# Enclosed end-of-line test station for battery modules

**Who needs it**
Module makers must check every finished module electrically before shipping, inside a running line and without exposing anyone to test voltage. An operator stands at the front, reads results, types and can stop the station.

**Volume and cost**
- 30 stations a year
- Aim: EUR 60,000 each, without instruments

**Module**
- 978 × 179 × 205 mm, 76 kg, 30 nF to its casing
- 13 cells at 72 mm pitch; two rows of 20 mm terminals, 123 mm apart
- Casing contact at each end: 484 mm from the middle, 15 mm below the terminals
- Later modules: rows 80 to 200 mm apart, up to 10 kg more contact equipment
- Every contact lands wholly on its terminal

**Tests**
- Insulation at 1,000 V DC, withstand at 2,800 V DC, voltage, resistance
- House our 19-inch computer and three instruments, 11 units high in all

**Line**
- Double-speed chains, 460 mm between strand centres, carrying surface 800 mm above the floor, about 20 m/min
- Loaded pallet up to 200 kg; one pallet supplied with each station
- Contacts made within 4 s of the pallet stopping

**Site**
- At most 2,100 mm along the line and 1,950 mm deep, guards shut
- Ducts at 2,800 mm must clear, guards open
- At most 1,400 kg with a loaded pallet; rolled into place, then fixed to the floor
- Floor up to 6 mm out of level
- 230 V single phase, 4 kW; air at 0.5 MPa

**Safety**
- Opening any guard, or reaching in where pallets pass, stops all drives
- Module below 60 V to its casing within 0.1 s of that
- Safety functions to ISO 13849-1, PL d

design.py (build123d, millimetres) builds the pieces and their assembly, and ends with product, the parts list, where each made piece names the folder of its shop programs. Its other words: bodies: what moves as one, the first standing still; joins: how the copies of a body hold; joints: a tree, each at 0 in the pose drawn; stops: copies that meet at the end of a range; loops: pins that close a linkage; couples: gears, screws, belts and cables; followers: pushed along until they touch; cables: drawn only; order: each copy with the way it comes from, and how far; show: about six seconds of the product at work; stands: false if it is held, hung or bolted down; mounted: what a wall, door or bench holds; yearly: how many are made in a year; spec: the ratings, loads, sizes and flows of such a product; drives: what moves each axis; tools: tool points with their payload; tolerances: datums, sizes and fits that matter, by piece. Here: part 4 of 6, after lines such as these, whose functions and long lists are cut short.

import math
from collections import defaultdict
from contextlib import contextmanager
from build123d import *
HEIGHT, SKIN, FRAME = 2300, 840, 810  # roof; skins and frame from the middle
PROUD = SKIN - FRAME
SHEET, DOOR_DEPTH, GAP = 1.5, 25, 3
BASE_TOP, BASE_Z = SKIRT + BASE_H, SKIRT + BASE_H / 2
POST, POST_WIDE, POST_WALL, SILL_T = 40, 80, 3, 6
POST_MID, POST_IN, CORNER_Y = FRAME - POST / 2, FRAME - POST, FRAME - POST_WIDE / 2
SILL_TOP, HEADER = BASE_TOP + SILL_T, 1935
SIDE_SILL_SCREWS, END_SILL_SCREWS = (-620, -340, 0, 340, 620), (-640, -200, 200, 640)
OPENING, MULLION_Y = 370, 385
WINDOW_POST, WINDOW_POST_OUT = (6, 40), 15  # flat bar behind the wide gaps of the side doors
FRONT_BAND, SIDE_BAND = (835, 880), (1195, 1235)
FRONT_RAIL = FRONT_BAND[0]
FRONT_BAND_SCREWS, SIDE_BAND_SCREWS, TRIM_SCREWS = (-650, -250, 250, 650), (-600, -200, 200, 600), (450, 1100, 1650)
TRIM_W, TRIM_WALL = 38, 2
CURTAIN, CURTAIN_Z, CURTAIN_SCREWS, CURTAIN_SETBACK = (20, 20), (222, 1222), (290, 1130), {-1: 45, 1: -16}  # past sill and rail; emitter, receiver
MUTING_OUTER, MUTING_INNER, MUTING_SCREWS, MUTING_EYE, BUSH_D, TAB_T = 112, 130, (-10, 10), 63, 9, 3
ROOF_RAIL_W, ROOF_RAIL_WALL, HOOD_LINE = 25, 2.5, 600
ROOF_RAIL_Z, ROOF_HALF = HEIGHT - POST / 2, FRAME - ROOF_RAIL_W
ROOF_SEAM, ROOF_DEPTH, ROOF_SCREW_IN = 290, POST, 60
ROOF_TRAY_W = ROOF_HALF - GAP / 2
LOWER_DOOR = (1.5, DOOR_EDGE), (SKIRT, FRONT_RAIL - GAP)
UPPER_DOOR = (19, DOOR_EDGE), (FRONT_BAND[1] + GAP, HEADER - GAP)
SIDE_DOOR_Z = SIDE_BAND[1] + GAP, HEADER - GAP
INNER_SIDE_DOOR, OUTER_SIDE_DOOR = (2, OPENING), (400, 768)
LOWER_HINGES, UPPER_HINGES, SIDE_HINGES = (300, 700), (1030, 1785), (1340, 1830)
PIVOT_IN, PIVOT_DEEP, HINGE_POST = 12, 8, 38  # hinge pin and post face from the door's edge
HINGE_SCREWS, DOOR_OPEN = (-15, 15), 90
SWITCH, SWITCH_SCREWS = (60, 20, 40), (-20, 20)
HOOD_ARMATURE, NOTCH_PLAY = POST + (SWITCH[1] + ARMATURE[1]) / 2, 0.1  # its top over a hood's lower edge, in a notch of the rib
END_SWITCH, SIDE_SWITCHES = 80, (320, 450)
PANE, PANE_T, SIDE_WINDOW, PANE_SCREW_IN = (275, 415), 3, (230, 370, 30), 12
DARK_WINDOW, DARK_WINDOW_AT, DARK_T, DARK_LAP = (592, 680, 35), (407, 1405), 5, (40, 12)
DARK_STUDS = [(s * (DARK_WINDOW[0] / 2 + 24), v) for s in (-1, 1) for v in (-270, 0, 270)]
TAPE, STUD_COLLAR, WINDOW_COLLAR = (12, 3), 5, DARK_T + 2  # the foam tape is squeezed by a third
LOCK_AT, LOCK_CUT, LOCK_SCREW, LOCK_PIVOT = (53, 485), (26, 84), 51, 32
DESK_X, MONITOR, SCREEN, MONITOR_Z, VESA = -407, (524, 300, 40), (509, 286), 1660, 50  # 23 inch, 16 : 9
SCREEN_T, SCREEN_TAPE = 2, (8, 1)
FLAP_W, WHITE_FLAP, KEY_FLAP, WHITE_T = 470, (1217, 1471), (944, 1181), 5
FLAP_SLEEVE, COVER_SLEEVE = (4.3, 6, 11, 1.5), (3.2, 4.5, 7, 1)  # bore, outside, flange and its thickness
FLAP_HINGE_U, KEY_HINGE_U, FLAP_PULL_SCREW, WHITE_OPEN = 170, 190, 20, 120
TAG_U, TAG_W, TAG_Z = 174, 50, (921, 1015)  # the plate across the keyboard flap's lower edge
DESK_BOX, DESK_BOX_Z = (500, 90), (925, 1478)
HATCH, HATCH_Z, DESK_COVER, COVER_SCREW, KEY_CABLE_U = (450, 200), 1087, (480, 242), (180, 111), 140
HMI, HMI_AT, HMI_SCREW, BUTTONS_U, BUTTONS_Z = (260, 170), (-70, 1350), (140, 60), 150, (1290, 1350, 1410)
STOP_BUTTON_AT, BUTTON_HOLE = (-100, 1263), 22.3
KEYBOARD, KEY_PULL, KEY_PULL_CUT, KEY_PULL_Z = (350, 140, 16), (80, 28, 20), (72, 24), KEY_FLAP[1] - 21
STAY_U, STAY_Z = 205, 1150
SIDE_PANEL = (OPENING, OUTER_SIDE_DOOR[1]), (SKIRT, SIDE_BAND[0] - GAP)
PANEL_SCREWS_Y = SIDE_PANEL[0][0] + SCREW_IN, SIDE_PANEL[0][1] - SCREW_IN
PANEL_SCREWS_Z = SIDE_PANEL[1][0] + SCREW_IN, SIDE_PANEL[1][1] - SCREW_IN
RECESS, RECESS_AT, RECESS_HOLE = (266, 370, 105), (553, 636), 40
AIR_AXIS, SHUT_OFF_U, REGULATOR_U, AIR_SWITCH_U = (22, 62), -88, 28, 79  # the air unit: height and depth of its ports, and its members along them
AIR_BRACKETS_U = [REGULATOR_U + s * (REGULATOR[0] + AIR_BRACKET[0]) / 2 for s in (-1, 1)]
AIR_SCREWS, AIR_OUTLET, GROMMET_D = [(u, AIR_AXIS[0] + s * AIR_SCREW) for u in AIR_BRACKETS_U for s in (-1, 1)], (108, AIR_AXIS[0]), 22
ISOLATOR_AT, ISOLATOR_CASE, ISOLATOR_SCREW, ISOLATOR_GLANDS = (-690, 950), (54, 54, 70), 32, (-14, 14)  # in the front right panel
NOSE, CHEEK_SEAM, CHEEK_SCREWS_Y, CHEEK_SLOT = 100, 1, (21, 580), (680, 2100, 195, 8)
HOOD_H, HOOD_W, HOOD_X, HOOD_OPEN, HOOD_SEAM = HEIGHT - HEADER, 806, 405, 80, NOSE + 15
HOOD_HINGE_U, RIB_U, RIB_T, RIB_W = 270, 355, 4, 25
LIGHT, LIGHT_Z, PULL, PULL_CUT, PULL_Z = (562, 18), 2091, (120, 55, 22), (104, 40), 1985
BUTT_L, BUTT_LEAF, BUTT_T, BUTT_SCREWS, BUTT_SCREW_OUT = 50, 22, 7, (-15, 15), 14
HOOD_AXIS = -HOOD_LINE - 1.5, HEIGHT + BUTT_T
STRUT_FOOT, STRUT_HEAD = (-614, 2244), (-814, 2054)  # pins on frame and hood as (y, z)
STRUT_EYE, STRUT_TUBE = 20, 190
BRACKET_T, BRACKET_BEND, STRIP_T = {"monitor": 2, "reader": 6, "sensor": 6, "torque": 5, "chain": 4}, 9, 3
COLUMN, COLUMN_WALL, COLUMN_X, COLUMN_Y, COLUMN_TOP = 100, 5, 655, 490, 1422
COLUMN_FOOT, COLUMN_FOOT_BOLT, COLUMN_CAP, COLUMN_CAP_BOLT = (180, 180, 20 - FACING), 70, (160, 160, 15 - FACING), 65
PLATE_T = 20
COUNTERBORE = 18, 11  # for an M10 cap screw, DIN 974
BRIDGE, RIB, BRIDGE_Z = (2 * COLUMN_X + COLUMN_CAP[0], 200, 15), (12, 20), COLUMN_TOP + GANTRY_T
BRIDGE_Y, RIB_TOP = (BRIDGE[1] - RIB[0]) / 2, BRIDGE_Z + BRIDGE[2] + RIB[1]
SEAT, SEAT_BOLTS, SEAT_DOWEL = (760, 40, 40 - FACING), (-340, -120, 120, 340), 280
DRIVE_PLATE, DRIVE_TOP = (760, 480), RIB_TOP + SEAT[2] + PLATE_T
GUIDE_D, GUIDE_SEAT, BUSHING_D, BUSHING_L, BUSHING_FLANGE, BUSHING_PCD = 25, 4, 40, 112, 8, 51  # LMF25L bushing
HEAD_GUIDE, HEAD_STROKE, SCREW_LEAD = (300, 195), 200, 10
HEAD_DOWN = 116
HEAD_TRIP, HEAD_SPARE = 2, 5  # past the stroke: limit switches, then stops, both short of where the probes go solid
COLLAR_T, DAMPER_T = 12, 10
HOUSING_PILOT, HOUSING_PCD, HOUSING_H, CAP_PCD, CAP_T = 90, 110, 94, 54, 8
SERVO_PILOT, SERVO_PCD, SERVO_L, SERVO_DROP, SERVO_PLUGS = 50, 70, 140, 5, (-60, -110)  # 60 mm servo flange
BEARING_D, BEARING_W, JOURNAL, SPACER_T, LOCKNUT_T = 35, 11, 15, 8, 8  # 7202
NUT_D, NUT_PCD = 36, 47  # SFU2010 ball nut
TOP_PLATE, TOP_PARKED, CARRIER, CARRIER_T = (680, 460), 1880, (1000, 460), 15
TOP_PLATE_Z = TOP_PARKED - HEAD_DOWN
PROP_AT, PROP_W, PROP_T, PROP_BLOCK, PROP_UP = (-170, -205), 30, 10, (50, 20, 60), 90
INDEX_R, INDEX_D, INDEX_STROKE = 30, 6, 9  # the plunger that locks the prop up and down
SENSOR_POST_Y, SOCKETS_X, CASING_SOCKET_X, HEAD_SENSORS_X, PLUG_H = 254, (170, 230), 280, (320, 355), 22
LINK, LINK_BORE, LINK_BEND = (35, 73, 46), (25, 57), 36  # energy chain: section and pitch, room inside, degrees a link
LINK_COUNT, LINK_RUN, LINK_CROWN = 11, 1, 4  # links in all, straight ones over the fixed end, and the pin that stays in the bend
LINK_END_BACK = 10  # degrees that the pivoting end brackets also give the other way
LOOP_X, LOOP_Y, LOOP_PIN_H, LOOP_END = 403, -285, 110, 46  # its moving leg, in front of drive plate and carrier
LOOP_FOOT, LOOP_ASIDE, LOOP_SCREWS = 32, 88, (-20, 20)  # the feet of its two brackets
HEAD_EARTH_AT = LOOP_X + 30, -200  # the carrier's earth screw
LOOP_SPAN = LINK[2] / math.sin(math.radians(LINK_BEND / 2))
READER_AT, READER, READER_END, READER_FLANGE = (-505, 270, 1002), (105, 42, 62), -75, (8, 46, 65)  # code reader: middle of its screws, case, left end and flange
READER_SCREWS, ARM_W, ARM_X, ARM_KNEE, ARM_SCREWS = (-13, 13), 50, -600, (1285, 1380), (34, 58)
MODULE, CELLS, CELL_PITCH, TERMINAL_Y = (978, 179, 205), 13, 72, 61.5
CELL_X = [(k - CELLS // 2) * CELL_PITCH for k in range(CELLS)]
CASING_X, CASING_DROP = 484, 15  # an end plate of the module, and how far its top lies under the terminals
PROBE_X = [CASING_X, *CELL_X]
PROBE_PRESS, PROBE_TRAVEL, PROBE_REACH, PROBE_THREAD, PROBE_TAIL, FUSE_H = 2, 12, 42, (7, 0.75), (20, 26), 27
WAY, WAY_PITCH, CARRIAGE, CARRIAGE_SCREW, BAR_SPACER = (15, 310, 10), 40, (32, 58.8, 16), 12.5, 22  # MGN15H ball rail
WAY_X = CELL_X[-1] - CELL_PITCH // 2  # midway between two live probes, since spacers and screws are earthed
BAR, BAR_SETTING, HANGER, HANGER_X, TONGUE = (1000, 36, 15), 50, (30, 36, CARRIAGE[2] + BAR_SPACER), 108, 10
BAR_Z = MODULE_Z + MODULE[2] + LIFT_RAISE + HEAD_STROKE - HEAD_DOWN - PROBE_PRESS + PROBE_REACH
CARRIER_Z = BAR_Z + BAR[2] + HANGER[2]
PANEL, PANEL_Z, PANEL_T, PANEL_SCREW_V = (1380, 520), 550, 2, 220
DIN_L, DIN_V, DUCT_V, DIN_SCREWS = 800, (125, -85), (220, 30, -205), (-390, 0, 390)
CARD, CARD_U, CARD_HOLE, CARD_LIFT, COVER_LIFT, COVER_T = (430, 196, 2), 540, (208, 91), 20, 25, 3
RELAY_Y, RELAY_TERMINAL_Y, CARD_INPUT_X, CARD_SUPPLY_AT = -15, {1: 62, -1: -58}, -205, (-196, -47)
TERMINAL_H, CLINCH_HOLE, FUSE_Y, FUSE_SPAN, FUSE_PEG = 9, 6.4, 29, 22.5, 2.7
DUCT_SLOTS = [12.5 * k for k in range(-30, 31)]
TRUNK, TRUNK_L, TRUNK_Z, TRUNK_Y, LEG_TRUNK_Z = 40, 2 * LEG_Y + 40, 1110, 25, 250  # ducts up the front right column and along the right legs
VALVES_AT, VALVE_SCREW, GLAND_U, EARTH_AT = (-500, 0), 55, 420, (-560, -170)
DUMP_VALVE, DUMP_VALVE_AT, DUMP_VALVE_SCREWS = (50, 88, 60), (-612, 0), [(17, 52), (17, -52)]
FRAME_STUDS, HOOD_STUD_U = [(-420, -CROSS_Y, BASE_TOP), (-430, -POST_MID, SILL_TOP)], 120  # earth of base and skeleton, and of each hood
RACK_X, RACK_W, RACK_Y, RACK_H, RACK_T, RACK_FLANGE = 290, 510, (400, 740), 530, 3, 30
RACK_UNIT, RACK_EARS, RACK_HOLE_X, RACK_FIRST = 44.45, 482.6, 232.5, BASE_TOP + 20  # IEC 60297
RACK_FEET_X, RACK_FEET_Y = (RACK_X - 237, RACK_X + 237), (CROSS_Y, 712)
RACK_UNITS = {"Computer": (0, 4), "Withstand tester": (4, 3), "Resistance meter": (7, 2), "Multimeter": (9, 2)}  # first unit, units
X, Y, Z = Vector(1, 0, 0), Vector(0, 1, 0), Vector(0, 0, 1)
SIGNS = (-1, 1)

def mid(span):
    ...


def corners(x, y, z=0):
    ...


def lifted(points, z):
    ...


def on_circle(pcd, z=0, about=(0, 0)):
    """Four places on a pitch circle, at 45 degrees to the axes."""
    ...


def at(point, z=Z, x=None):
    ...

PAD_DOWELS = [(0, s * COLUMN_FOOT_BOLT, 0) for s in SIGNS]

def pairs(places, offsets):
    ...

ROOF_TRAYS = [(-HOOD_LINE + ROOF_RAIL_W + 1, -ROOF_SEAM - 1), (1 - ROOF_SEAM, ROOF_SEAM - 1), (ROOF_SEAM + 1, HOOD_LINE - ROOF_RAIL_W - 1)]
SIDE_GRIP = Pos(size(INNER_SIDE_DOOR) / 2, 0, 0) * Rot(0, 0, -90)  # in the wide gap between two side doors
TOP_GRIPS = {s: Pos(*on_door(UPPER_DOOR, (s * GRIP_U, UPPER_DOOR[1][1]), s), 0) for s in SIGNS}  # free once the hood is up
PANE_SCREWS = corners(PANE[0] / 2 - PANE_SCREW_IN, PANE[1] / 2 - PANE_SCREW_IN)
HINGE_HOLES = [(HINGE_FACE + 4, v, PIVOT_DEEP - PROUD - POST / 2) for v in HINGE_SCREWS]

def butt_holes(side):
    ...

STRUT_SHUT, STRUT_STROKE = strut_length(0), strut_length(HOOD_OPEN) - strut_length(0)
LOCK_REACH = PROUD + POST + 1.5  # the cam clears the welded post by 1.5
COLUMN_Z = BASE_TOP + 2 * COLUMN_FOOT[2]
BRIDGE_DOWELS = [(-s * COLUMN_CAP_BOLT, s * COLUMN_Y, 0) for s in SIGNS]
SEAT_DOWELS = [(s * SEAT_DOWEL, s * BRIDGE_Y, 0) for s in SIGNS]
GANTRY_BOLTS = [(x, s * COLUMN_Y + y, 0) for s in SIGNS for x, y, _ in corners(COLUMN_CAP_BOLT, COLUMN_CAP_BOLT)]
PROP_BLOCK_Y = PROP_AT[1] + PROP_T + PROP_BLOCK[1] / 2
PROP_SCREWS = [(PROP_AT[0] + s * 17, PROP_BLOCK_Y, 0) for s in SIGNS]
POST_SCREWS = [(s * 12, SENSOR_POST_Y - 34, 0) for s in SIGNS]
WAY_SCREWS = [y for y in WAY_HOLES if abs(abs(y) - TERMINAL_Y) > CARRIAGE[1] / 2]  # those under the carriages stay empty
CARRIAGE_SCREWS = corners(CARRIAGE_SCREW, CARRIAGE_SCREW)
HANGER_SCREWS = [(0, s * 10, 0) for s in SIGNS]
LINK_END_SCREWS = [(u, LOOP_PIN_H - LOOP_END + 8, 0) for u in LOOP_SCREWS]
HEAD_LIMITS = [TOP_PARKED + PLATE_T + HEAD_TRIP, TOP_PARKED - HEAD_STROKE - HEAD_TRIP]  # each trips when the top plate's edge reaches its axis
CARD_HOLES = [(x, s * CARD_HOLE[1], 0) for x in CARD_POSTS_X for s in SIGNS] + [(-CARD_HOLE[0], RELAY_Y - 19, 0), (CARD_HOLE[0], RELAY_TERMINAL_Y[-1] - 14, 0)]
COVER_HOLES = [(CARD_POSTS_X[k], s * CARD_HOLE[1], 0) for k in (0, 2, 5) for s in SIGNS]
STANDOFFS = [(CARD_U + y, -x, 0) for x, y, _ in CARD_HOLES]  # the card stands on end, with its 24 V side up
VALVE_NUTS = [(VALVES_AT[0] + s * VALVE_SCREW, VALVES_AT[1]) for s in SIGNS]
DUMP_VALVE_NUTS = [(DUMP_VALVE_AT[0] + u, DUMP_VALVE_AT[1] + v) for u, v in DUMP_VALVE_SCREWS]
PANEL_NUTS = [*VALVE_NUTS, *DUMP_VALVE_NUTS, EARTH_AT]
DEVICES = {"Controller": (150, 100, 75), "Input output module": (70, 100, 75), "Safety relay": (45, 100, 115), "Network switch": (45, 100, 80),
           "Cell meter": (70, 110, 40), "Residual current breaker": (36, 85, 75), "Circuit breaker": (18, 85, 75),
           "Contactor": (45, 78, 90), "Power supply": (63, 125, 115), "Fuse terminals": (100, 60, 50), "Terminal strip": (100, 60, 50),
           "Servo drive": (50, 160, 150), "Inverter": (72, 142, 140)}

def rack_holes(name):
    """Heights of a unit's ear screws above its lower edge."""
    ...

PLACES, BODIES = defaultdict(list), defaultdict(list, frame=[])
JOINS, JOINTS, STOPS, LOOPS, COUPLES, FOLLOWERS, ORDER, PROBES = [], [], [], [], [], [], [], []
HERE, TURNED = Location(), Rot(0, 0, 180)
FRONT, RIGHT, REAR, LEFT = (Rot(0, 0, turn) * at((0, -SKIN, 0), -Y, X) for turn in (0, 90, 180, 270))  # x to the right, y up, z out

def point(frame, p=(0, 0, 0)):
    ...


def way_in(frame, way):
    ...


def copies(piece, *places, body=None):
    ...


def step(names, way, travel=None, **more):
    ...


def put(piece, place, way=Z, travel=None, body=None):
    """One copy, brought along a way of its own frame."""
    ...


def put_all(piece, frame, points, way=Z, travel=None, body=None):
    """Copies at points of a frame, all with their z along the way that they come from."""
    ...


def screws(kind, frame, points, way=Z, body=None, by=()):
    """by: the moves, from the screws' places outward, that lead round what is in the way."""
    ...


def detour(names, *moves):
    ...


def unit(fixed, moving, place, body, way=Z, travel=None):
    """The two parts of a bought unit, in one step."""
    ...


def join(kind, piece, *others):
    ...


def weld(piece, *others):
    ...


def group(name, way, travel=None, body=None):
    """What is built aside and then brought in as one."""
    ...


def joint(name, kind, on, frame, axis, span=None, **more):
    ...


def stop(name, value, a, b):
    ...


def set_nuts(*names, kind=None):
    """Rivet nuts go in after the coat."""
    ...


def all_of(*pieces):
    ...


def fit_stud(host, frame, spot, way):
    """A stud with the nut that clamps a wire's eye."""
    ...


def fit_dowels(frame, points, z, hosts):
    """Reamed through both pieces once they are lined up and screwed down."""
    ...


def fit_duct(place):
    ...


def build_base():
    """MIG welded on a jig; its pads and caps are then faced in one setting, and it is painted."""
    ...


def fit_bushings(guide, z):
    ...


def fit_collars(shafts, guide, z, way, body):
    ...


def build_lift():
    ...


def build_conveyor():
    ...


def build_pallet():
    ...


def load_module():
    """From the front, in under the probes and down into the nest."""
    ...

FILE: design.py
def build_gantry():
    """Columns and bridge are faced at their feet, caps and seats after welding, and doweled to each other."""
    for k, (x, y, _) in enumerate(corners(COLUMN_X, COLUMN_Y), 1):
        place = Pos(x, y, 0) * (TURNED if y > 0 else HERE)
        with group(f"column {k}", Z):
            foot = put("Column foot", place * Pos(0, 0, COLUMN_Z))
            column = weld(put("Column", place), foot)
            weld(put("Column cap", place * Pos(0, 0, COLUMN_TOP - COLUMN_CAP[2])), column)
            if y < 0:  # for the electrical panel; holes without a nut are vents
                set_nuts(column)
            if y < 0 < x:
                set_nuts(column, kind="Column ducts")
                for s in SIGNS:
                    fit_duct(place * at((-COLUMN / 2, s * TRUNK_Y, TRUNK_Z), -X, Z))
        screws("M12x35", place, corners(COLUMN_FOOT_BOLT, COLUMN_FOOT_BOLT, COLUMN_Z))
        fit_dowels(place, PAD_DOWELS, COLUMN_Z - COLUMN_FOOT[2], [f"Column pad-{k}"] * 2)
    with group("bridge", Z):
        bridge = put("Bridge plate", Pos(0, 0, BRIDGE_Z))
        for s in SIGNS:
            weld(put("Gantry plate", Pos(s * COLUMN_X, 0, BRIDGE_Z), -Z), bridge)
            rib = weld(put("Bridge rib", Pos(0, s * BRIDGE_Y, BRIDGE_Z + BRIDGE[2])), bridge)
            weld(put("Bridge seat", Pos(0, s * BRIDGE_Y, RIB_TOP)), rib)
    screws("M10x25", HERE, [(s * COLUMN_X + x, y, BRIDGE_Z - COUNTERBORE[1]) for s in SIGNS for x, y, _ in GANTRY_BOLTS])
    fit_dowels(HERE, [(s * COLUMN_X + x, y) for s in SIGNS for x, y, _ in BRIDGE_DOWELS], COLUMN_TOP, all_of("Column cap"))
    reader = at(READER_AT, -Y, X)
    put("Reader arm", reader, -Y)
    screws("M6x20", reader, [(ARM_X - READER_AT[0], COLUMN_TOP - BRACKET_T["reader"] - READER_AT[2], -y) for y in ARM_SCREWS], -Y)
    parts = step([copies(name, reader)[0] for name in ("Code reader", "Reader lens", "Reader connector")], -Y, 20)
    detour(parts, 100 * Z, -800 * Y)
    screws("M4x12 button", reader, [(0, v, -BRACKET_T["reader"]) for v in READER_SCREWS], -Z)


def fit_prop(plate):
    put("Prop block", plate * Pos(PROP_AT[0], PROP_BLOCK_Y, 0))
    screws("M6x70", plate, lifted(PROP_SCREWS, PROP_BLOCK[2]))
    pivot = plate * at((PROP_AT[0], PROP_AT[1] + PROP_T, PROP_W / 2), -Y, X)
    prop, index = put("Service prop", pivot, body="service prop"), pivot * Pos(0, INDEX_R, 0)
    put("Prop pivot", pivot)
    pair = unit("Index plunger", "Index pin", index, "index pin", -Z, 40)
    joint("index pin", "slide", "frame", index, -Z, (0, INDEX_STROKE), holds_by=pair)
    joint("service prop", "hinge", "frame", pivot, Z, (0, PROP_UP), holds_by=[pair[1], prop], after={"index pin": INDEX_STROKE, "head": HEAD_DOWN})
    for angle in (0, PROP_UP):
        stop("service prop", angle, prop, "Drive plate-1")


BARS = {"front": Pos(0, -TERMINAL_Y, BAR_Z), "rear": TURNED * Pos(0, -TERMINAL_Y, BAR_Z)}


def fit_probe_bars(carrier):
    """Each bar rolls on two ball rails, and one knob clamps it."""
    for s in SIGNS:
        way = at((s * WAY_X, 0, CARRIER_Z), -Z, -X)
        step(copies("Ball rail", way) + [copies("Ball carriage", way * Pos(0, k * TERMINAL_Y, 0), body=f"{row} probe bar")[0] for k, row in zip(SIGNS, BARS)], -Z)
        screws("M3x12", way, [(0, y, WAY[2] - 4.5) for y in WAY_SCREWS])
    for row, bar in BARS.items():
        name = f"{row} probe bar"
        with group(name + " set", -Z, body=name):
            put("Probe bar", bar)
            probes = {f"{row} casing probe": unit("Casing barrel", "Casing plunger", bar * Pos(CASING_X, 0, 0), f"{row} casing probe", -Z)}
            probes |= {f"{row} probe {k}": unit("Probe barrel", "Probe plunger", bar * Pos(x, 0, 0), f"{row} probe {k}", -Z) for k, x in enumerate(CELL_X, 1)}
            put_all("Probe fuse", bar, [(x, 0, BAR[2]) for x in CELL_X])
            hanger = put("Bar hanger", bar * Pos(HANGER_X, 0, BAR[2]))
            screws("M5x25", bar, [(HANGER_X, y, 0) for _, y, _ in HANGER_SCREWS], -Z)
        knob = put("Star knob", bar * Pos(HANGER_X, 0, CARRIER_Z + CARRIER_T - BAR_Z), body=name)
        step(copies("Bar spacer", *[bar * Pos(s * WAY_X, 0, BAR[2]) for s in SIGNS], body=name), way_in(bar, -Y))
        screws("M3x40", bar, [(s * WAY_X + x, y, 0) for s in SIGNS for x, y, _ in CARRIAGE_SCREWS], -Z, name)
        joint(name, "slide", "head", bar, Y, (-BAR_SETTING, BAR_SETTING), holds_by=[knob, carrier])
        for (probe, pair), x in zip(probes.items(), PROBE_X):
            joint(probe, "slide", name, bar * Pos(x, 0, 0), Z, (0, PROBE_TRAVEL), holds_by=pair)  # sprung inside, and pushed in by the module
            PROBES.append(probe)
        for s in SIGNS:
            stop(name, s * BAR_SETTING, hanger, carrier)


LOOP_BRACKETS = {s: at((x + s * LINK[0] / 2, LOOP_Y, z), -s * X, -s * Y) for s, x, z in ((-1, LOOP_X, CARRIER_Z + CARRIER_T), (1, LOOP_X + LOOP_SPAN, BRIDGE_Z))}
LINKS, LINK_PINS = {}, {}  # each link's place and the pin that it turns on, from the gantry's end


def fit_chain_bracket(s):
    put("Chain bracket", LOOP_BRACKETS[s], Y)
    screws("M6x16", LOOP_BRACKETS[s], [(LOOP_ASIDE + u, BRACKET_T["chain"], -LOOP_FOOT) for u in LOOP_SCREWS], Y)


def link_bends(down):
    """At each pin from the gantry's end, with the head so far under its parking place: the bend rolls on by one link for two pitches of travel."""
    def passed(k):
        return min(max(k + (down - HEAD_DOWN) / (2 * LINK[2]) - LINK_RUN + 0.5, 0), 1)

    return [LINK_BEND * (passed(k) - passed(k - 180 // LINK_BEND)) for k in range(LINK_COUNT + 1)]


def fit_energy_chain():
    """Stands in a loop between the right gantry plate and the carrier; each link's cheeks spring open over the next one's pins."""
    fit_chain_bracket(1)
    pins, bends = [Pos(LOOP_X + LOOP_SPAN, LOOP_Y, BRIDGE_Z + LOOP_PIN_H)], link_bends(HEAD_DOWN)
    put("Chain end fixed", pins[0], -Y)
    for k, bend in enumerate(bends[:-1], 1):
        place = LINKS[f"link {k}"] = pins[-1] * Rot(0, -bend, 0)
        step(copies("Chain link", place, body=f"link {k}"), -Y, in_place="opened")
        pins.append(place * Pos(0, 0, LINK[2]))
    step(copies("Chain end moving", Pos(*point(pins[-1])) * TURNED, body="head"), -Y, in_place="opened")
    bodies = ["frame", *LINKS, "head"]
    for k in [*range(LINK_CROWN), *range(LINK_COUNT, LINK_CROWN, -1)]:  # from both ends to the crown; the links' own stops are inside them
        s = 1 if k > LINK_CROWN else -1
        name, on = bodies[k:k + 2][::s]
        at_end = k in (0, LINK_COUNT)
        joint(name, "hinge", on, pins[k], s * Y, (-bends[k] - LINK_END_BACK * at_end, LINK_BEND - bends[k]), limp=True)
        if not at_end:
            LINK_PINS[name] = k
    LOOPS.append({"between": bodies[LINK_CROWN:LINK_CROWN + 2], "at": point(pins[LINK_CROWN]), "axis": list(Y)})
    for s, body in zip(SIGNS, ("head", "frame")):
        screws("M5x10 button", LOOP_BRACKETS[s], lifted(LINK_END_SCREWS, (LINK[0] - LINK_BORE[0]) / 2), body=body, by=[LINK[0] * Z])


def build_head():
    plate, carrier_top = Pos(0, 0, DRIVE_TOP), CARRIER_Z + CARRIER_T
    lowest, highest = HEAD_DOWN - HEAD_STROKE - HEAD_SPARE, HEAD_DOWN + HEAD_SPARE
    put("Drive plate", plate)
    screws("M10x35", plate, [(x, s * BRIDGE_Y, 0) for x in SEAT_BOLTS for s in SIGNS])
    fit_dowels(plate, SEAT_DOWELS, -PLATE_T, all_of("Bridge seat"))
    fit_bushings(HEAD_GUIDE, DRIVE_TOP)
    fit_prop(plate)
    post = plate * at((0, SENSOR_POST_Y, 0), Y, -X)
    put("Sensor post", post, Y)
    screws("M6x20", plate, lifted(POST_SCREWS, BRACKET_T["sensor"]))
    put_all("Limit switch", post, [(0, z - DRIVE_TOP, 0) for z in HEAD_LIMITS])
    shoulder, flange = plate * Pos(0, 0, HOUSING_H), plate * Pos(0, 0, -SERVO_DROP)
    with group("screw drive", Z):
        put("Screw housing", plate)
        for k in (2, 1):
            unit("Bearing outer ring", "Bearing inner ring", shoulder * Pos(0, 0, -k * BEARING_W), "ball screw")
        put("Bearing cap", shoulder)
        screws("M5x16", shoulder, on_circle(CAP_PCD, CAP_T))
        screw, nut = step(copies("Ball screw", shoulder, body="ball screw") + copies("Ball nut", Pos(0, 0, TOP_PLATE_Z), body="head"), Z)
        for name in ("Bearing spacer", "Locknut"):
            put(name, shoulder * Pos(0, 0, -2 * BEARING_W - SPACER_T), -Z, body="ball screw")
        with group("servo", -Z):
            _, rotor = unit("Servo case", "Servo rotor", flange, "ball screw")
            coupling = put("Coupling", flange * Pos(0, 0, 11), body="ball screw")
        join("clamp", coupling, screw, rotor)
        screws("M5x16", flange, on_circle(SERVO_PCD, -8), -Z)
    screws("M8x30", plate, on_circle(HOUSING_PCD, 15))
    put_all("Damping ring", plate, corners(*HEAD_GUIDE, BUSHING_FLANGE))
    with group("top plate", Z, body="head"):
        put("Top plate", Pos(0, 0, TOP_PLATE_Z))
        shafts = step(copies("Head shaft", *[Pos(*p) for p in corners(*HEAD_GUIDE, TOP_PLATE_Z + GUIDE_SEAT)]), -Z)
        screws("M10x30", HERE, corners(*HEAD_GUIDE, TOP_PLATE_Z + PLATE_T))
        fit_collars(shafts, HEAD_GUIDE, DRIVE_TOP + BUSHING_FLANGE + DAMPER_T - lowest, -Z, "head")
    screws("M6x25", HERE, on_circle(NUT_PCD, TOP_PLATE_Z - 10), -Z, "head")
    fit_collars(shafts, HEAD_GUIDE, DRIVE_TOP + BUSHING_FLANGE - BUSHING_L - COLLAR_T - highest, -Z, "head")
    with group("probe carrier", -Z, 150, body="head"):
        carrier = put("Head carrier", Pos(0, 0, CARRIER_Z))
        step(copies("Probe socket", *[Pos(x, 0, carrier_top) for x in SOCKETS_X]), Z)
        for name, x in zip(("Casing socket", "Thermometer", "Photoelectric sensor"), (CASING_SOCKET_X, *HEAD_SENSORS_X)):
            put(name, Pos(x, 0, carrier_top))
        screws("M5x10", HERE, [(*HEAD_EARTH_AT, carrier_top)])
        fit_chain_bracket(-1)
        fit_probe_bars(carrier)
    screws("M10x30", HERE, corners(*HEAD_GUIDE, CARRIER_Z), -Z, "head")
    joint("head", "slide", "frame", Pos(0, 0, TOP_PLATE_Z), Z, (lowest, highest))
    joint("ball screw", "hinge", "frame", shoulder, Z)
    stop("head", lowest, "Clamp collar-5", "Damping ring-1")
    stop("head", highest, "Clamp collar-9", "Ball bushing-5")
    COUPLES.append({"follows": "ball screw", "drive": "head", "ratio": -360 / SCREW_LEAD, "between": [screw, nut], "unit": True})
    fit_energy_chain()


PANEL_FACE = at((0, COLUMN / -2 - COLUMN_Y - PANEL_T, PANEL_Z), -Y, X)
CARD_PLACE = PANEL_FACE * Pos(CARD_U, 0, CARD_LIFT - PANEL_T) * Rot(0, 0, -90)
RAIL_ROWS = [["Controller", "Input output module", "Input output module", "Safety relay", "Network switch", "Cell meter", "Cell meter", "Cell meter"],
             ["Residual current breaker", *["Circuit breaker"] * 4, "Contactor", "Contactor", "Power supply", "Servo drive", "Inverter", "Fuse terminals", "Terminal strip"]]
ON_RAIL = {}  # where each device sits on the panel


def build_electrics():
    with group("electrical panel", -Y):
        panel = put("Electrical panel", PANEL_FACE)
        for standoff in put_all("Standoff", PANEL_FACE, lifted(STANDOFFS, -PANEL_T)):
            join("press", standoff, panel)
        for nut in put_all("Clinch nut", PANEL_FACE, lifted(PANEL_NUTS, -PANEL_T), -Z):
            join("press", nut, panel)
        set_nuts(panel)
        put("Switching card", CARD_PLACE)
        screws("M3x8 button", CARD_PLACE, lifted([p for p in CARD_HOLES if p not in COVER_HOLES], CARD[2]))
        put_all("Cover post", CARD_PLACE, lifted(COVER_HOLES, CARD[2]))
        cover = CARD_PLACE * Pos(0, 0, CARD[2] + COVER_LIFT)
        put("Card cover", cover)
        put_all("Cover sleeve", cover, lifted(COVER_HOLES, COVER_T), Z, 20)
        screws("M3x8 button", cover, lifted(COVER_HOLES, COVER_T + COVER_SLEEVE[3]))
        for v in DUCT_V:
            put("Wiring duct", PANEL_FACE * Pos(0, v, 0))
            screws("M4x10 button", PANEL_FACE, [(u, v, 2) for u in DIN_SCREWS])
        for v, row in zip(DIN_V, RAIL_ROWS):
            rail, u = put("Din rail", PANEL_FACE * Pos(0, v, 0)), 20 - DIN_L / 2
            screws("M4x10 button", PANEL_FACE, [(x, v, 1) for x in DIN_SCREWS])
            for name in row:
                w = DEVICES[name][0]
                ON_RAIL[join("snap", put(name, PANEL_FACE * Pos(u + w / 2, v, 0)), rail)] = (u + w / 2, v)
                u += w + (1 if w < 40 else 12)
        put("Valve manifold", PANEL_FACE * Pos(*VALVES_AT, 0))
        screws("M5x30", PANEL_FACE, lifted(VALVE_NUTS, 25))
        put("Dump valve", PANEL_FACE * Pos(*DUMP_VALVE_AT, 0))
        screws("M5x10", PANEL_FACE, lifted(DUMP_VALVE_NUTS, 5))
        screws("M5x10", PANEL_FACE, [(*EARTH_AT, 0)])
        inlet = (GLAND_U, -PANEL[1] / 2 - 2 * PANEL_T, 32)
        put_all("Cable gland", PANEL_FACE, [inlet], -Y)
        put_all("Gland nut", PANEL_FACE * Pos(0, PANEL_T, 0), [inlet], Y, 30)
    screws("M6x16", PANEL_FACE, corners(COLUMN_X, PANEL_SCREW_V))
    for s, name in zip(SIGNS, ("Rack side left", "Rack side right")):
        set_nuts(put(name, at((RACK_X + s * RACK_W / 2, RACK_Y[0], BASE_TOP), s * X, s * Y), Y, 200))
    screws("M8x16 button", HERE, [(x, y, BASE_TOP + RACK_T) for x in RACK_FEET_X for y in RACK_FEET_Y])
    for name, (first, _) in RACK_UNITS.items():
        ears = at((RACK_X, RACK_Y[1], RACK_FIRST + first * RACK_UNIT), Y, -X)
        put(name, ears)
        screws("M5x12", ears, [(s * RACK_HOLE_X, v, 3) for s in SIGNS for v in rack_holes(name)])


def build_skeleton():
    """MIG welded on a jig, painted, and lowered over the machine."""
    with group("skeleton", Z):
        sills = [put("Side sill", turn * Pos(POST_MID, 0, BASE_TOP)) for turn in (HERE, TURNED)]
        end_sills = [weld(put("End sill", turn * Pos(0, -POST_MID, BASE_TOP)), *sills) for turn in (HERE, TURNED)]
        posts, headers, rails = {}, [], []
        for k, turn in enumerate((HERE, TURNED)):
            posts[k, 1] = weld(put("Corner post right", turn * Pos(POST_MID, -CORNER_Y, 0)), sills[k])
            posts[k, -1] = weld(put("Corner post left", turn * Pos(-POST_MID, -CORNER_Y, 0)), sills[1 - k])
        for k, turn in enumerate((HERE, TURNED)):
            side, pair = turn * Pos(POST_MID, 0, 0), (posts[k, 1], posts[1 - k, -1])
            lower = [weld(put("Opening post", side * Pos(0, s * (OPENING + POST / 2), 0)), sills[k]) for s in SIGNS]
            rail = weld(put("Side rail", side * Pos(0, 0, mid(SIDE_BAND))), *pair, *lower)
            upper = [weld(put("Window post", side * Pos(WINDOW_POST_OUT, s * MULLION_Y, 0)), rail) for s in SIGNS] + [weld(put("Hinge post", side), rail)]
            headers.append(weld(put("Side header", side * Pos(0, 0, HEADER + POST / 2)), *pair, *upper))
            tops = [weld(put("Roof post", side * Pos(0, s * (HOOD_LINE - POST / 2), 0)), headers[k]) for s in SIGNS]
            rails.append(weld(put("Roof rail", turn * Pos(FRAME - ROOF_RAIL_W / 2, 0, ROOF_RAIL_Z)), *tops))
        for k, (turn, wall) in enumerate(((HERE, FRONT), (TURNED, REAR))):
            end = turn * Pos(0, -POST_MID, 0)
            lower = weld(put("Lower end post", end), end_sills[k])
            rail = weld(put("End rail", end * Pos(0, 0, FRONT_RAIL + POST / 2)), lower, posts[k, 1], posts[k, -1])
            upper = weld(put("Upper end post", end), rail)
            weld(put("End header", end * Pos(0, 0, HEADER + POST / 2)), upper, *headers)
            weld(put("Mullion", turn * Pos(0, PROUD / 2 - SKIN, 0), -Y), upper)
            rail = weld(put("Hood rail", turn * Pos(0, ROOF_RAIL_W / 2 - HOOD_LINE, ROOF_RAIL_Z)), *rails)
            for u in pairs((-HOOD_X, HOOD_X), (-RIB_U, RIB_U)):
                weld(put("Strut lug", wall * at((u - RIB_T / 2, STRUT_FOOT[1], -SKIN - STRUT_FOOT[0]), X, -Z), -Y), rail)
            for x in (-HOOD_X, HOOD_X):
                fit_stud(rail, turn, (x + HOOD_STUD_U, ROOF_RAIL_W / 2 - HOOD_LINE, HEIGHT - POST), -Z)
        weld(put("Ridge beam", Pos(0, 0, ROOF_RAIL_Z - POST), -Z), *all_of("Hood rail"))
        fit_stud(end_sills[0], HERE, FRAME_STUDS[1], Z)
        set_nuts(*all_of("Corner post right", "Corner post left", "Opening post", "Hinge post", "Side rail", "End rail", "Side header", "End header", "Roof rail"))
    for turn in (HERE, TURNED):
        screws("M8x20 button", turn, [(POST_MID, y, SILL_TOP) for y in SIDE_SILL_SCREWS])
        screws("M8x20 button", turn, [(x, -POST_MID, SILL_TOP) for x in END_SILL_SCREWS])
        for s in SIGNS:
            y = s * (FRAME - TRIM_W / 2)
            fit_trim("Corner trim", turn, (FRAME + PROUD / 2, y, 0), [(FRAME, y, z) for z in TRIM_SCREWS], -X)
        fit_trim("Side band", turn, (FRAME + PROUD / 2, 0, mid(SIDE_BAND)), [(FRAME, y, mid(SIDE_BAND)) for y in SIDE_BAND_SCREWS], -X)
        fit_trim("End band", turn, (0, PROUD / 2 - SKIN, mid(FRONT_BAND)), [(x, -FRAME, FRONT_RAIL + POST / 2) for x in FRONT_BAND_SCREWS], Y)
    for wall, rail in zip((RIGHT, LEFT), all_of("Side rail")):  # a light curtain across each opening, with two muting sensors before it and two behind
        for s, name in zip(SIGNS, ("Curtain emitter", "Curtain receiver")):
            post = curtain_place(wall, s)
            put(name, post, s * X)
            screws("M5x12", post, [(0, z, TAB_T) for z in CURTAIN_SCREWS])
            for place, way, face in zip(muting_places(wall, s), (-Z, Z), (-TAB_T, 0)):
                put("Muting sensor", place, way, 40)
                screws("M4x12 button", place, [(x, 0, face) for x in MUTING_SCREWS], way)
            join("snap", put("Cable bush", muting_places(wall, s)[0] * Pos(MUTING_EYE, 0, POST), Z, 45), rail)


def curtain_place(wall, s):
    return wall * at((s * (OPENING + POST / 2), 0, -PROUD - POST), -Z, -X)


def muting_places(wall, s):
    """Under the side rail, and reaching in from its top."""
    return wall * at((s * MUTING_OUTER, SIDE_BAND[0], RAIL_DEEP), Y, s * X), wall * at((s * MUTING_INNER, SIDE_BAND[1] + TAB_T, RAIL_DEEP), Y, -Z)


def fit_trim(piece, turn, origin, nuts, inward):
    """Screwed on from inside the cabinet, through the skeleton's tube."""
    with group(f"{piece.lower()} {len(PLACES[piece]) + 1}", way_in(turn, -inward)):
        set_nuts(put(piece, turn * Pos(*origin)))
    screws("M5x12", turn, [Vector(p) + inward * POST_WALL for p in nuts], inward, by=[inward * POST])


def fit_switch(place):
    """Returns the copy's name; the place is on the face of the tube that carries it."""
    switch = put("Guard switch", place, -Y, 30)
    screws("M4x30", place, [(u, -SWITCH[1], 0) for u in SWITCH_SCREWS], -Y)
    return switch


RAIL_DEEP = -PROUD - POST / 2
EARTH_STUD, EARTHED = (16, 60, PIVOT_DEEP - SHEET), {}  # under each door's lower hinge
WALLS = {"front": FRONT, "rear": REAR, "left": LEFT, "right": RIGHT}


@contextmanager
def door(name, piece, place, hinges, switch, on="frame", reach=0, **more):
    """A door with its hinges welded in; hinges are their places, switch is its catch, reach how far in its screws come down."""
    with group(name + " set", way_in(place, Z), body=name):
        leaf = put(piece, place)
        for hinge in hinges:
            arm, lug = step(copies("Hinge arm", hinge, body=on) + copies("Hinge lug", hinge), way_in(place, -Z))
            weld(lug, leaf)
        if on == "frame":
            (u, v, w), down = EARTH_STUD, way_in(hinges[0], -Y)[2]
            fit_stud(leaf, hinges[0], (u, down * v, w), -Z)
            EARTHED[name] = hinges[0], down
        yield leaf
    for hinge in hinges:
        screws("M5x16", hinge, HINGE_HOLES, X, on, [-Z * reach] if reach else ())
    joint(name, "hinge", on, hinges[0], -Y, (0, DOOR_OPEN), **more)
    stop(name, 0, leaf, switch)
    stop(name, DOOR_OPEN, leaf, arm)


@contextmanager
def wall_door(name, piece, wall, spans, s, hinged, heights, switch_u, rail_z, grip=None, reach=250, **more):
    """s is the side of the wall, hinged the door's edge (0 inner, 1 outer) that turns; the doors under the header have a grip."""
    inward = s if hinged == 0 else -s
    u, turn = s * spans[0][hinged] + inward * PIVOT_IN, HERE if inward > 0 else TURNED
    hinges = [wall * Pos(u, z, -PIVOT_DEEP) * turn for z in heights]
    switch = fit_switch(wall * Pos(s * switch_u, rail_z, RAIL_DEEP))
    place = wall * Pos(s * mid(spans[0]), mid(spans[1]), 0) * (turn if grip is SIDE_GRIP else HERE)
    with door(name, piece, place, hinges, switch, reach=reach, **more) as leaf:
        weld(put("Armature", wall * Pos(s * switch_u, spans[1][1] - SHEET, -DOOR_DEPTH), -Z), leaf)
        if grip:
            join("clamp", put("Door grip", place * grip, -Z, 30), leaf)
        yield leaf

def fit_lock(name, wall, body):
    case = wall * Pos(*LOCK_AT, 0)
    spindle = case * Pos(0, LOCK_PIVOT, 0)
    pair = step(copies("Lock case", case) + copies("Lock handle", spindle, body=name), way_in(wall, Z))
    screws("M4x6 button", case, [(0, s * LOCK_SCREW, -SHEET) for s in SIGNS], -Z)
    joint(name, "hinge", body, spindle, Z, (0, 90), holds_by=pair)
    for angle in (0, 90):
        stop(name, angle, *pair)
    return spindle


def fit_window(piece, wall, s, leaf):
    pane = wall * Pos(s * DARK_WINDOW_AT[0], DARK_WINDOW_AT[1], -SHEET)
    for stud in put_all("Window stud", pane, lifted(DARK_STUDS, 0), -Z):
        weld(stud, leaf)
    put(piece, pane, -Z)
    for u in sorted({u for u, _ in DARK_STUDS}):
        with group(f"window strip {len(PLACES['Window strip']) + 1}", way_in(wall, -Z)):
            strip = put("Window strip", pane * Pos(u, 0, -WINDOW_COLLAR))
            join("glue", put("Foam tape", pane * Pos(u - math.copysign(14, u), 0, -WINDOW_COLLAR)), strip)
    put_all("Nut M4", pane, lifted(DARK_STUDS, -WINDOW_COLLAR - STRIP_T), -Z)


def fit_button(piece, place):
    put(piece, place)
    put("Button nut", place * at((0, 0, -SHEET), -Z))


def fit_desk(leaf, body):
    """The operator's place: monitor, stop button, touch panel behind the white flap, keyboard on the lower one."""
    desk = FRONT * Pos(DESK_X, 0, 0)
    with group("desk box", way_in(FRONT, -Z)):
        box = put("Desk box", desk * at((0, mid(DESK_BOX_Z), -SHEET - DESK_BOX[1]), -Z, -X))
        rails = [weld(put(name, desk * Pos(0, z, RAIL_DEEP)), box)
                 for name, z in (("Flap hinge rail", KEY_FLAP[0] + HINGE_POST - POST / 2), ("Flap catch rail", KEY_FLAP[1] + GAP + POST / 2))]
        for s in SIGNS:
            fit_stud(rails[1], desk, (s * STAY_U, KEY_FLAP[1] + GAP, RAIL_DEEP), -Y)
        set_nuts(*rails)
    set_nuts(weld(box, leaf))
    join("glue", put("Door tag", desk * Pos(TAG_U, 0, 0)), leaf)
    back = desk * Pos(0, MONITOR_Z, -MONITOR[2])
    weld(put("Monitor bracket", back, -Z), leaf, box)  # spot welds on the door
    monitor = put("Monitor", desk * Pos(0, MONITOR_Z, 0))
    tape = join("glue", put("Screen tape", desk * Pos(0, MONITOR_Z, -SCREEN_T)), monitor)
    join("glue", put("Screen", desk * Pos(0, MONITOR_Z, 0)), tape)
    screws("M4x10 button", back, corners(VESA, VESA, -BRACKET_T["monitor"]), -Z)
    fit_button("Stop button", FRONT * Pos(*STOP_BUTTON_AT, 0))
    floor = desk * Pos(0, 0, -DESK_BOX[1])
    put("Touch panel", floor * Pos(*HMI_AT, 0))
    screws("M4x6 button", floor * Pos(*HMI_AT, 0), corners(*HMI_SCREW, -SHEET), -Z)
    for z in BUTTONS_Z:
        fit_button("Push button", floor * Pos(BUTTONS_U, z, 0))
    hinges = [desk * Pos(s * KEY_HINGE_U, KEY_FLAP[0] + PIVOT_IN, -PIVOT_DEEP) * Rot(0, 0, 90) for s in SIGNS]
    under_rail = desk * Pos(0, KEY_FLAP[1] + GAP, RAIL_DEEP)
    catch = put("Flap catch", under_rail, -Y, 30)
    screws("M4x12 button", under_rail, [(u, -TAB_T, 0) for u in SWITCH_SCREWS], -Y)
    with door("keyboard flap", "Keyboard flap", desk * Pos(0, mid(KEY_FLAP), 0), hinges, catch, body, holds_by="hand") as flap:
        for s in SIGNS:
            fit_stud(flap, desk, (s * STAY_U, STAY_Z, -SHEET), -Z)
        join("snap", put("Flap pull", desk * Pos(0, KEY_PULL_Z, 0)), flap)
        join("glue", put("Flap tag", desk * Pos(TAG_U, 0, 0)), flap)
        join("glue", put("Keyboard", desk * at((0, mid(KEY_FLAP) + 8, -SHEET), -Z, X)), flap)  # foam tape
    hatch = desk * at((0, HATCH_Z, -DESK_BOX[1] - 2 * SHEET), -Z, -X)
    cover = put("Desk cover", hatch)
    screws("M4x10 button", hatch, corners(*COVER_SCREW))
    join("snap", put("Grommet", hatch * Pos(-KEY_CABLE_U, 0, 0)), cover)
    hinges = [desk * Pos(s * FLAP_HINGE_U, WHITE_FLAP[1] + 1, BUTT_T) for s in SIGNS]
    with group("white flap set", way_in(FRONT, Z), body="white flap"):
        put("White flap", desk * Pos(0, mid(WHITE_FLAP), 0))
        grip = desk * Pos(0, WHITE_FLAP[0] + 12, 0)
        pull_holes, clamped = [(s * FLAP_PULL_SCREW, 0) for s in SIGNS], WHITE_T + FLAP_SLEEVE[3]
        put_all("Flap sleeve", grip, lifted(pull_holes, -WHITE_T), -Z, 20)
        for hinge in hinges:
            put_all("Flap sleeve", hinge, lifted(butt_holes(-1), -BUTT_T - WHITE_T), -Z, 20)
        handle = put("Flap handle", grip)
        screws("M4x12 button", grip, lifted(pull_holes, -clamped), -Z)
        leaves = fit_butt_hinges("Friction", hinges, body, "M4x12 button", clamped)
    for hinge in hinges:
        screws("M4x6 button", hinge, lifted(butt_holes(1), -BUTT_T - SHEET), -Z)
    joint("white flap", "hinge", body, hinges[0], -X, (0, WHITE_OPEN), holds_by=leaves)
    stop("white flap", 0, handle, leaf)
    stop("white flap", WHITE_OPEN, *leaves)


def fit_butt_hinges(kind, hinges, on, screw, thickness):
    for hinge in hinges:
        leaves = step(copies(kind + " leaf fixed", hinge, body=on) + copies(kind + " leaf moving", hinge), way_in(hinge, Z))
        screws(screw, hinge, lifted(butt_holes(-1), -BUTT_T - thickness), -Z)
    return leaves


def build_doors():
    for side in ("left", "right"):
        for s in SIGNS:
            for hinged, span in enumerate((INNER_SIDE_DOOR, OUTER_SIDE_DOOR)):
                name, wall = f"{side} side door {int(2.5 + s * (hinged + 0.5))}", WALLS[side]
                with wall_door(name, "Side door", wall, (span, SIDE_DOOR_Z), s, hinged, SIDE_HINGES, SIDE_SWITCHES[hinged], HEADER, SIDE_GRIP, reach=36):
                    pane = wall * Pos(s * mid(span), mid(SIDE_DOOR_Z), 0)
                    put("Side pane", pane)
                    screws("M3x8 button", pane, lifted(PANE_SCREWS, PANE_T))
                    put_all("Nut M3", pane, lifted(PANE_SCREWS, -SHEET), -Z)
    for end in ("front", "rear"):
        wall, lock = WALLS[end], f"{end} lock"
        with wall_door(f"{end} lower left door", "Lower door", wall, LOWER_DOOR, -1, 1, LOWER_HINGES, END_SWITCH, FRONT_RAIL, after={lock: 90, f"{end} lower right door": DOOR_OPEN}):
            pass
        with wall_door(f"{end} lower right door", "Lock door", wall, LOWER_DOOR, 1, 1, LOWER_HINGES, END_SWITCH, FRONT_RAIL, after={lock: 90}):
            spindle = fit_lock(lock, wall, f"{end} lower right door")
        detour(put("Lock cam", spindle * Pos(0, 0, -LOCK_REACH), -Z, 20, lock), 560 * Z, way_in(wall, 200 * X))
        screws("M5x10 button", spindle, [(0, 0, -LOCK_REACH - 3)], -Z, lock, [560 * Y])
    upper = (UPPER_HINGES, END_SWITCH, HEADER)
    for s, side in zip(SIGNS, ("left", "right")):
        with wall_door(f"rear upper {side} door", "Rear door" if s < 0 else "Window door", REAR, UPPER_DOOR, s, 1, *upper, TOP_GRIPS[s]) as leaf:
            fit_window("Rear window", REAR, s, leaf)
    with wall_door("window door", "Window door", FRONT, UPPER_DOOR, 1, 1, *upper, TOP_GRIPS[1]) as leaf:
        fit_window("Dark window", FRONT, 1, leaf)
    with wall_door("operator door", "Operator door", FRONT, UPPER_DOOR, -1, 1, *upper, TOP_GRIPS[-1]) as leaf:
        fit_desk(leaf, "operator door")


def build_hood(name, turn, s):
    wall, centre, inward = turn * FRONT, s * HOOD_X, way_in(turn, 300 * Y)
    catch = fit_switch(wall * Pos(s * (HOOD_X - RIB_U), HEADER + POST, RAIL_DEEP) * TURNED)
    hinges = [turn * Pos(centre + k * HOOD_HINGE_U, *HOOD_AXIS) for k in SIGNS]
    with group(name + " set", way_in(turn, Z - Y), body=name):
        hood = put("Hood", wall * Pos(centre, HEADER, 0))
        ribs = [weld(put("Hood rib", wall * at((centre + k * RIB_U - RIB_T / 2, HEADER, 0), X, -Z), k * Z), hood) for k in (-s, s)]
        armature = weld(put("Armature", wall * Pos(s * (HOOD_X - RIB_U), HEADER + HOOD_ARMATURE, -DOOR_DEPTH), -Z, 30), ribs[0])
        top = weld(put("Hood top", turn * Pos(centre, -SKIN, HEIGHT)), hood, *ribs)
        fit_stud(top, turn, (centre + HOOD_STUD_U, -HOOD_LINE - 50, HEIGHT - SHEET), -Z)
        join("snap", put("Hood pull", wall * Pos(centre, PULL_Z, 0)), hood)
        join("glue", put("Light strip", wall * Pos(centre, LIGHT_Z, -SHEET), -Z), hood)  # foam tape
        fit_butt_hinges("Butt", hinges, "frame", "M4x6 button", SHEET)
    for hinge in hinges:
        screws("M4x8", hinge, lifted(butt_holes(1), -BUTT_T - ROOF_RAIL_WALL), -Z, by=[-2 * POST * Z, 100 * Y])
    for k, side in zip(SIGNS, ("left", "right")):
        face, strut = centre + k * (RIB_U - RIB_T / 2), f"{name} {side} strut"
        place = turn * at((face - k * (STRUT_EYE / 2 + 0.1), *STRUT_FOOT), -k * X, Vector(0, *STRUT_HEAD) - Vector(0, *STRUT_FOOT))
        pair = step(copies("Strut tube", place, body=strut) + copies("Strut rod", place, body=strut + " rod"), way_in(place, Z), 40)
        detour(pair, inward)
        for pin, body in ((STRUT_FOOT, "frame"), (STRUT_HEAD, name)):
            detour(put_all("Shoulder screw", turn, [(face, *pin)], -k * X, 40, body), inward)
            detour(put_all("Nut M6", turn, [(face + k * RIB_T, *pin)], k * X, 20, body), *([inward] if k != s else []))
        joint(strut, "hinge", "frame", place, Z)
        joint(strut + " rod", "slide", strut, place, X, (0, round(STRUT_STROKE, 2)))
        LOOPS.append({"between": [strut + " rod", name], "at": point(place, (STRUT_SHUT, 0, 0)), "axis": way_in(place, Z)})
    joint(name, "hinge", "frame", hinges[0], -X, (0, HOOD_OPEN), holds_by=pair)
    stop(name, 0, armature, catch)
    stop(name, HOOD_OPEN, *pair)


def build_hoods():
    for end, turn in (("front", HERE), ("rear", TURNED)):
        for s, side in zip(SIGNS, ("left", "right")):
            build_hood(f"{end} {side} hood", turn, s)


def build_covers():
    for span in ROOF_TRAYS:
        ys = [span[0] + ROOF_SCREW_IN, span[1] - ROOF_SCREW_IN]
        for s in SIGNS:
            put("Roof tray middle" if mid(span) == 0 else "Roof tray end", Pos(s * (ROOF_TRAY_W + GAP) / 2, mid(span), HEIGHT))
            screws("M5x12 button", HERE, [(s * (ROOF_HALF - SHEET), y, ROOF_RAIL_Z) for y in ys], -s * X, by=[-80 * Z])
        step(copies("Roof shim", *[at((-GAP / 2, y, ROOF_RAIL_Z), X) for y in ys]), Z, 40)
        screws("M5x12 button", HERE, [(GAP / 2 + SHEET, y, ROOF_RAIL_Z) for y in ys], X, by=[20 * X, -80 * Z])
        detour(put_all("Nut M5", HERE, [(-GAP / 2 - SHEET, y, ROOF_RAIL_Z) for y in ys], -X, 20), -80 * Z)
    for side in ("left", "right"):
        wall = WALLS[side]
        for s in SIGNS:
            place, front_left = wall * Pos(s * mid(SIDE_PANEL[0]), mid(SIDE_PANEL[1]), 0), (side, s) == ("left", 1)
            if front_left:
                fit_air_panel(place)
            elif (side, s) == ("right", -1):
                fit_switch_panel(place)
            else:
                put("Side panel", place)
            screws("M6x16 button", wall, [(s * u, z, SHEET - PROUD) for u in PANEL_SCREWS_Y for z in PANEL_SCREWS_Z])
            with group(f"{side} cheek {(s + 3) // 2}", way_in(wall, Z)):
                cheek = put("Slotted cheek" if front_left else "Cheek right" if s > 0 else "Cheek left", wall * Pos(0, HEADER, 0))
                weld(put("Cheek nose", wall * Pos(s * (SKIN - NOSE), HEIGHT - NOSE, 0) * Rot(0, 0, 45 - 45 * s), X + Y), cheek)  # TIG, ground flush
            screws("M6x16 button", wall, [(s * u, z, SHEET - PROUD) for u in CHEEK_SCREWS_Y for z in (HEADER + POST / 2, ROOF_RAIL_Z)])


AIR_BACK = LEFT * Pos(*RECESS_AT, -RECESS[2])


def fit_air_panel(place):
    with group("air panel", way_in(LEFT, Z)):
        panel = put("Air panel", place)
        box = weld(put("Air box", AIR_BACK * at((0, 0, -SHEET), -Z, -X)), panel)
        join("snap", put("Grommet", AIR_BACK * Pos(*AIR_OUTLET, 0)), box)
        members = [*[("Air bracket", u) for u in AIR_BRACKETS_U], ("Shut-off valve", SHUT_OFF_U), ("Shut-off knob", SHUT_OFF_U), ("Pressure switch", AIR_SWITCH_U),
                   *[(name, REGULATOR_U) for name in ("Regulator body", "Regulator bonnet", "Regulator knob", "Filter bowl", "Bowl drain", "Pressure gauge")]]
        step([copies(name, AIR_BACK * Pos(u, *AIR_AXIS))[0] for name, u in members], way_in(AIR_BACK, Z))
        screws("M5x10 button", AIR_BACK, lifted(AIR_SCREWS, -SHEET), -Z)


ISOLATOR = RIGHT * Pos(*ISOLATOR_AT, 0)


def fit_switch_panel(place):
    with group("switch panel", way_in(RIGHT, Z)):
        put("Switch panel", place)
        pair = unit("Main switch", "Switch handle", ISOLATOR, "main switch")
        screws("M4x6 button", ISOLATOR, corners(ISOLATOR_SCREW, ISOLATOR_SCREW, -SHEET), -Z)
    joint("main switch", "hinge", "frame", ISOLATOR, Z, (0, 90), holds_by=pair)


build_base()
build_lift()
build_conveyor()
build_pallet()
build_gantry()
build_head()
load_module()
build_electrics()
build_skeleton()
build_hoods()
build_doors()
build_covers()

# ---------------------------------------------------------------- cables and tubes
# 230 V AC, 20 A: the lockable main switch in the right side, gland, residual current breaker, then four breakers of 16 A:
#   1 the 24 V supply; 2 both contactors in series, and behind them servo drive and inverter, 10 A; 3 computer; 4 withstand tester and meters.
# Earth: from the mains cable straight to the terminal strip, and on to panel, base, skeleton, head, drives, supply and card; each door and hood has a strap.
# 24 V DC, 10 A, of which 8 are used, from the supply through the fuse terminals: 4 A for the safety relay and all that it feeds, and 2 A each for
#   controller, both input and output modules, network switch, cell meters, monitor and touch panel.
# Servo, 2.8 A and 8.4 A peak, and its 24 V brake, 0.3 A: servo drive, one 8 mm cable of 1.5 mm2. Encoder: servo drive, 6 mm shielded cable.
# Conveyor motor, 2 A: inverter, 9 mm cable of 1.5 mm2. Valves, 0.1 A each, light strips, 0.2 A each, and the card's inputs: module 2's outputs.
# Limit switches, pallet and arrival sensors, cylinder switches, pressure switch: module 1's inputs.
# Tag reader and thermometer: module 1's IO-Link ports.
# Stop button, guard switches and both light curtains, two channels each, and the eight muting sensors: safety relay. It drops both
#   contactors, the dump valve, the valves' and the card's 24 V, and opens the withstand tester's interlock. The servo's brake closes; both valves
#   go to their middle and vent, so that the check valves shut and hold the lift; the card's channels open, and its two earthing relays close
#   and discharge cells and casing through 100 k each (30 nF: under 60 V in 25 ms). All this is over before an opened door lets a hand in.
# A curtain is muted only while the sensors before and behind it see a pallet in their order; the line's conveyor is blanked out of its field.
# Tests, each through a fuse and a relay of the card: 2800 V DC, 10 mA, from the withstand tester to the module's plus (channel 1) and back
#   from the casing probes (8); multimeter (2, 7); resistance meter, four wires (3 to 6). Cell voltages: both probe rows, cell meters.
#   Each cell's leads are fused on the probe. Each row, the casing and each sensor has a plug and a cable of its own through the energy chain.
# Air, 0.5 MPa: the site's hose through the recess's floor, air unit, dump valve, valve manifold, two 8 mm tubes to each cylinder.
CABLES = []
POWER, SIGNAL, MOTOR, DATA, HIGH, EARTH, AIR = "black rubber", "#2848c0 plastic", "#e87818 rubber", "#38a048 plastic", "#d02020 rubber", "#b8d020 plastic", "#48a8e8 plastic"


def cable(d, finish, *runs):
    """Each run is a body and the corners of the way on it; corners are rounded to 3.5 diameters, and between runs the cable hangs slack."""
    through = []
    for body, *dots in runs:
        dots = [Vector(p) for p in dots]
        dots = [p for k, p in enumerate(dots) if k == 0 or (p - dots[k - 1]).length > 0.1]
        ways = [(b - a).normalized() for a, b in zip(dots, dots[1:])]
        marks = [(dots[0], ways[0])]
        for p, before, after in zip(dots[1:], ways, ways[1:]):
            if (back := 3.5 * d * math.tan(math.radians(before.get_angle(after)) / 2)) > 0.5:
                marks += [(p - before * back, before), (p + after * back, after)]
        marks.append((dots[-1], ways[-1]))
        through += [[body, [round(v, 1) for v in p], [round(v, 3) for v in way]] for p, way in marks]
    CABLES.append({"d": d, "finish": finish, "through": through})


def lay(d, finish, *dots):
    cable(d, finish, ("frame", *dots))


def on_panel(u, v, w):
    return Vector(point(PANEL_FACE, (u, v, w)))


taken = defaultdict(int)


def terminal(device, side, duct):
    """From the next free terminal on a device's top (1) or bottom (-1) through a slot into a duct."""
    (u, v), (w, h, _) = ON_RAIL[device], DEVICES[device.rpartition("-")[0]]
    slots, k = [s for s in DUCT_SLOTS if abs(s - u) < w / 2 - 2], taken[device, side]
    taken[device, side] += 1
    slot, out = slots[k % len(slots)], 18 + 5 * (k // len(slots) % 3)
    return [on_panel(slot, v + side * h / 2, out), on_panel(slot, duct, out)]


def face_of(device, v=0, out=45):
    """From a plug on a device's front."""
    (u, row), deep = ON_RAIL[device], DEVICES[device.rpartition("-")[0]][2]
    return [on_panel(u, row + v, deep), on_panel(u, row + v, deep + out)]


def jumper(finish, a, b):
    lane = DUCT_V[1] + len(CABLES) % 7 * 3 - 9
    start, end = (terminal(name, -1 if ON_RAIL[name][1] > 0 else 1, lane) for name in (a, b))
    for _ in range(3):
        if abs(start[0].X - end[0].X) < 20:  # too near for two bends: the next terminal
            end = terminal(b, -1 if ON_RAIL[b][1] > 0 else 1, lane)
    lay(2.5, finish, *start, *end[::-1])


def from_top_duct(device, s, u):
    """From a device of the upper row along the top duct, out of its end on side s, and up over the panel at u."""
    start = terminal(device, 1, DUCT_V[0] + len(CABLES) % 3 * 4)
    lane = start[1]
    return [*start, Vector(s * u, lane.Y, lane.Z), Vector(s * u, lane.Y - 10, OVER_PANEL)]


def from_middle_duct(device, u):
    """From a device of the lower row out of the middle duct's left end, and up over the panel at -u."""
    start, v = terminal(device, 1, DUCT_V[1] + 4), 150 + len(CABLES) % 3 * 8
    lane, turn = start[1], on_panel(-u, v, 75)
    return [*start, Vector(-430, lane.Y, lane.Z), on_panel(-430, v, 75), turn, Vector(turn.X, turn.Y, OVER_PANEL)]


OVER_PANEL, BEHIND_PANEL, UNDER_PANEL = PANEL_Z + PANEL[1] / 2 + 60, -COLUMN_Y, BASE_TOP + 30
INPUTS, OUTPUTS, SAFETY = "Input output module-1", "Input output module-2", "Safety relay-1"
FUSES, EARTH_STRIP = "Fuse terminals-1", "Terminal strip-1"
TEST_DUCT, DRIVE_DUCT, COLUMN_IN, UNDER_GANTRY = -COLUMN_Y - TRUNK_Y, -COLUMN_Y + TRUNK_Y, COLUMN_X - COLUMN / 2, COLUMN_TOP - 25


def up_the_column(start, deep, y, x):
    """Over the panel, up a duct on the front right column, so deep from its floor, and out of it to x."""
    lane, low, high = COLUMN_IN - deep, TRUNK_Z - TRUNK_L / 2 - 42, TRUNK_Z + TRUNK_L / 2
    return [*start, (lane, start[-1].Y, low), (lane, y, low), (lane, y, high - 130), (x, y, high - 50)]


def to_the_column(device, deep, y, x):
    return up_the_column(from_top_duct(device, 1, COLUMN_IN - deep)[:-1], deep, y, x)


def on_card(x, y, w):
    return Vector(point(CARD_PLACE, (x, y, CARD[2] + w)))


def card_terminal(x, s):
    """In under the cover, to a terminal on the probes' (1) or the instruments' (-1) side."""
    edge = s * (CARD[1] / 2 + 20)
    return [on_card(x, edge, 70), on_card(x, edge, TERMINAL_H / 2), on_card(x, RELAY_TERMINAL_Y[s] + 2 * s, TERMINAL_H / 2)]
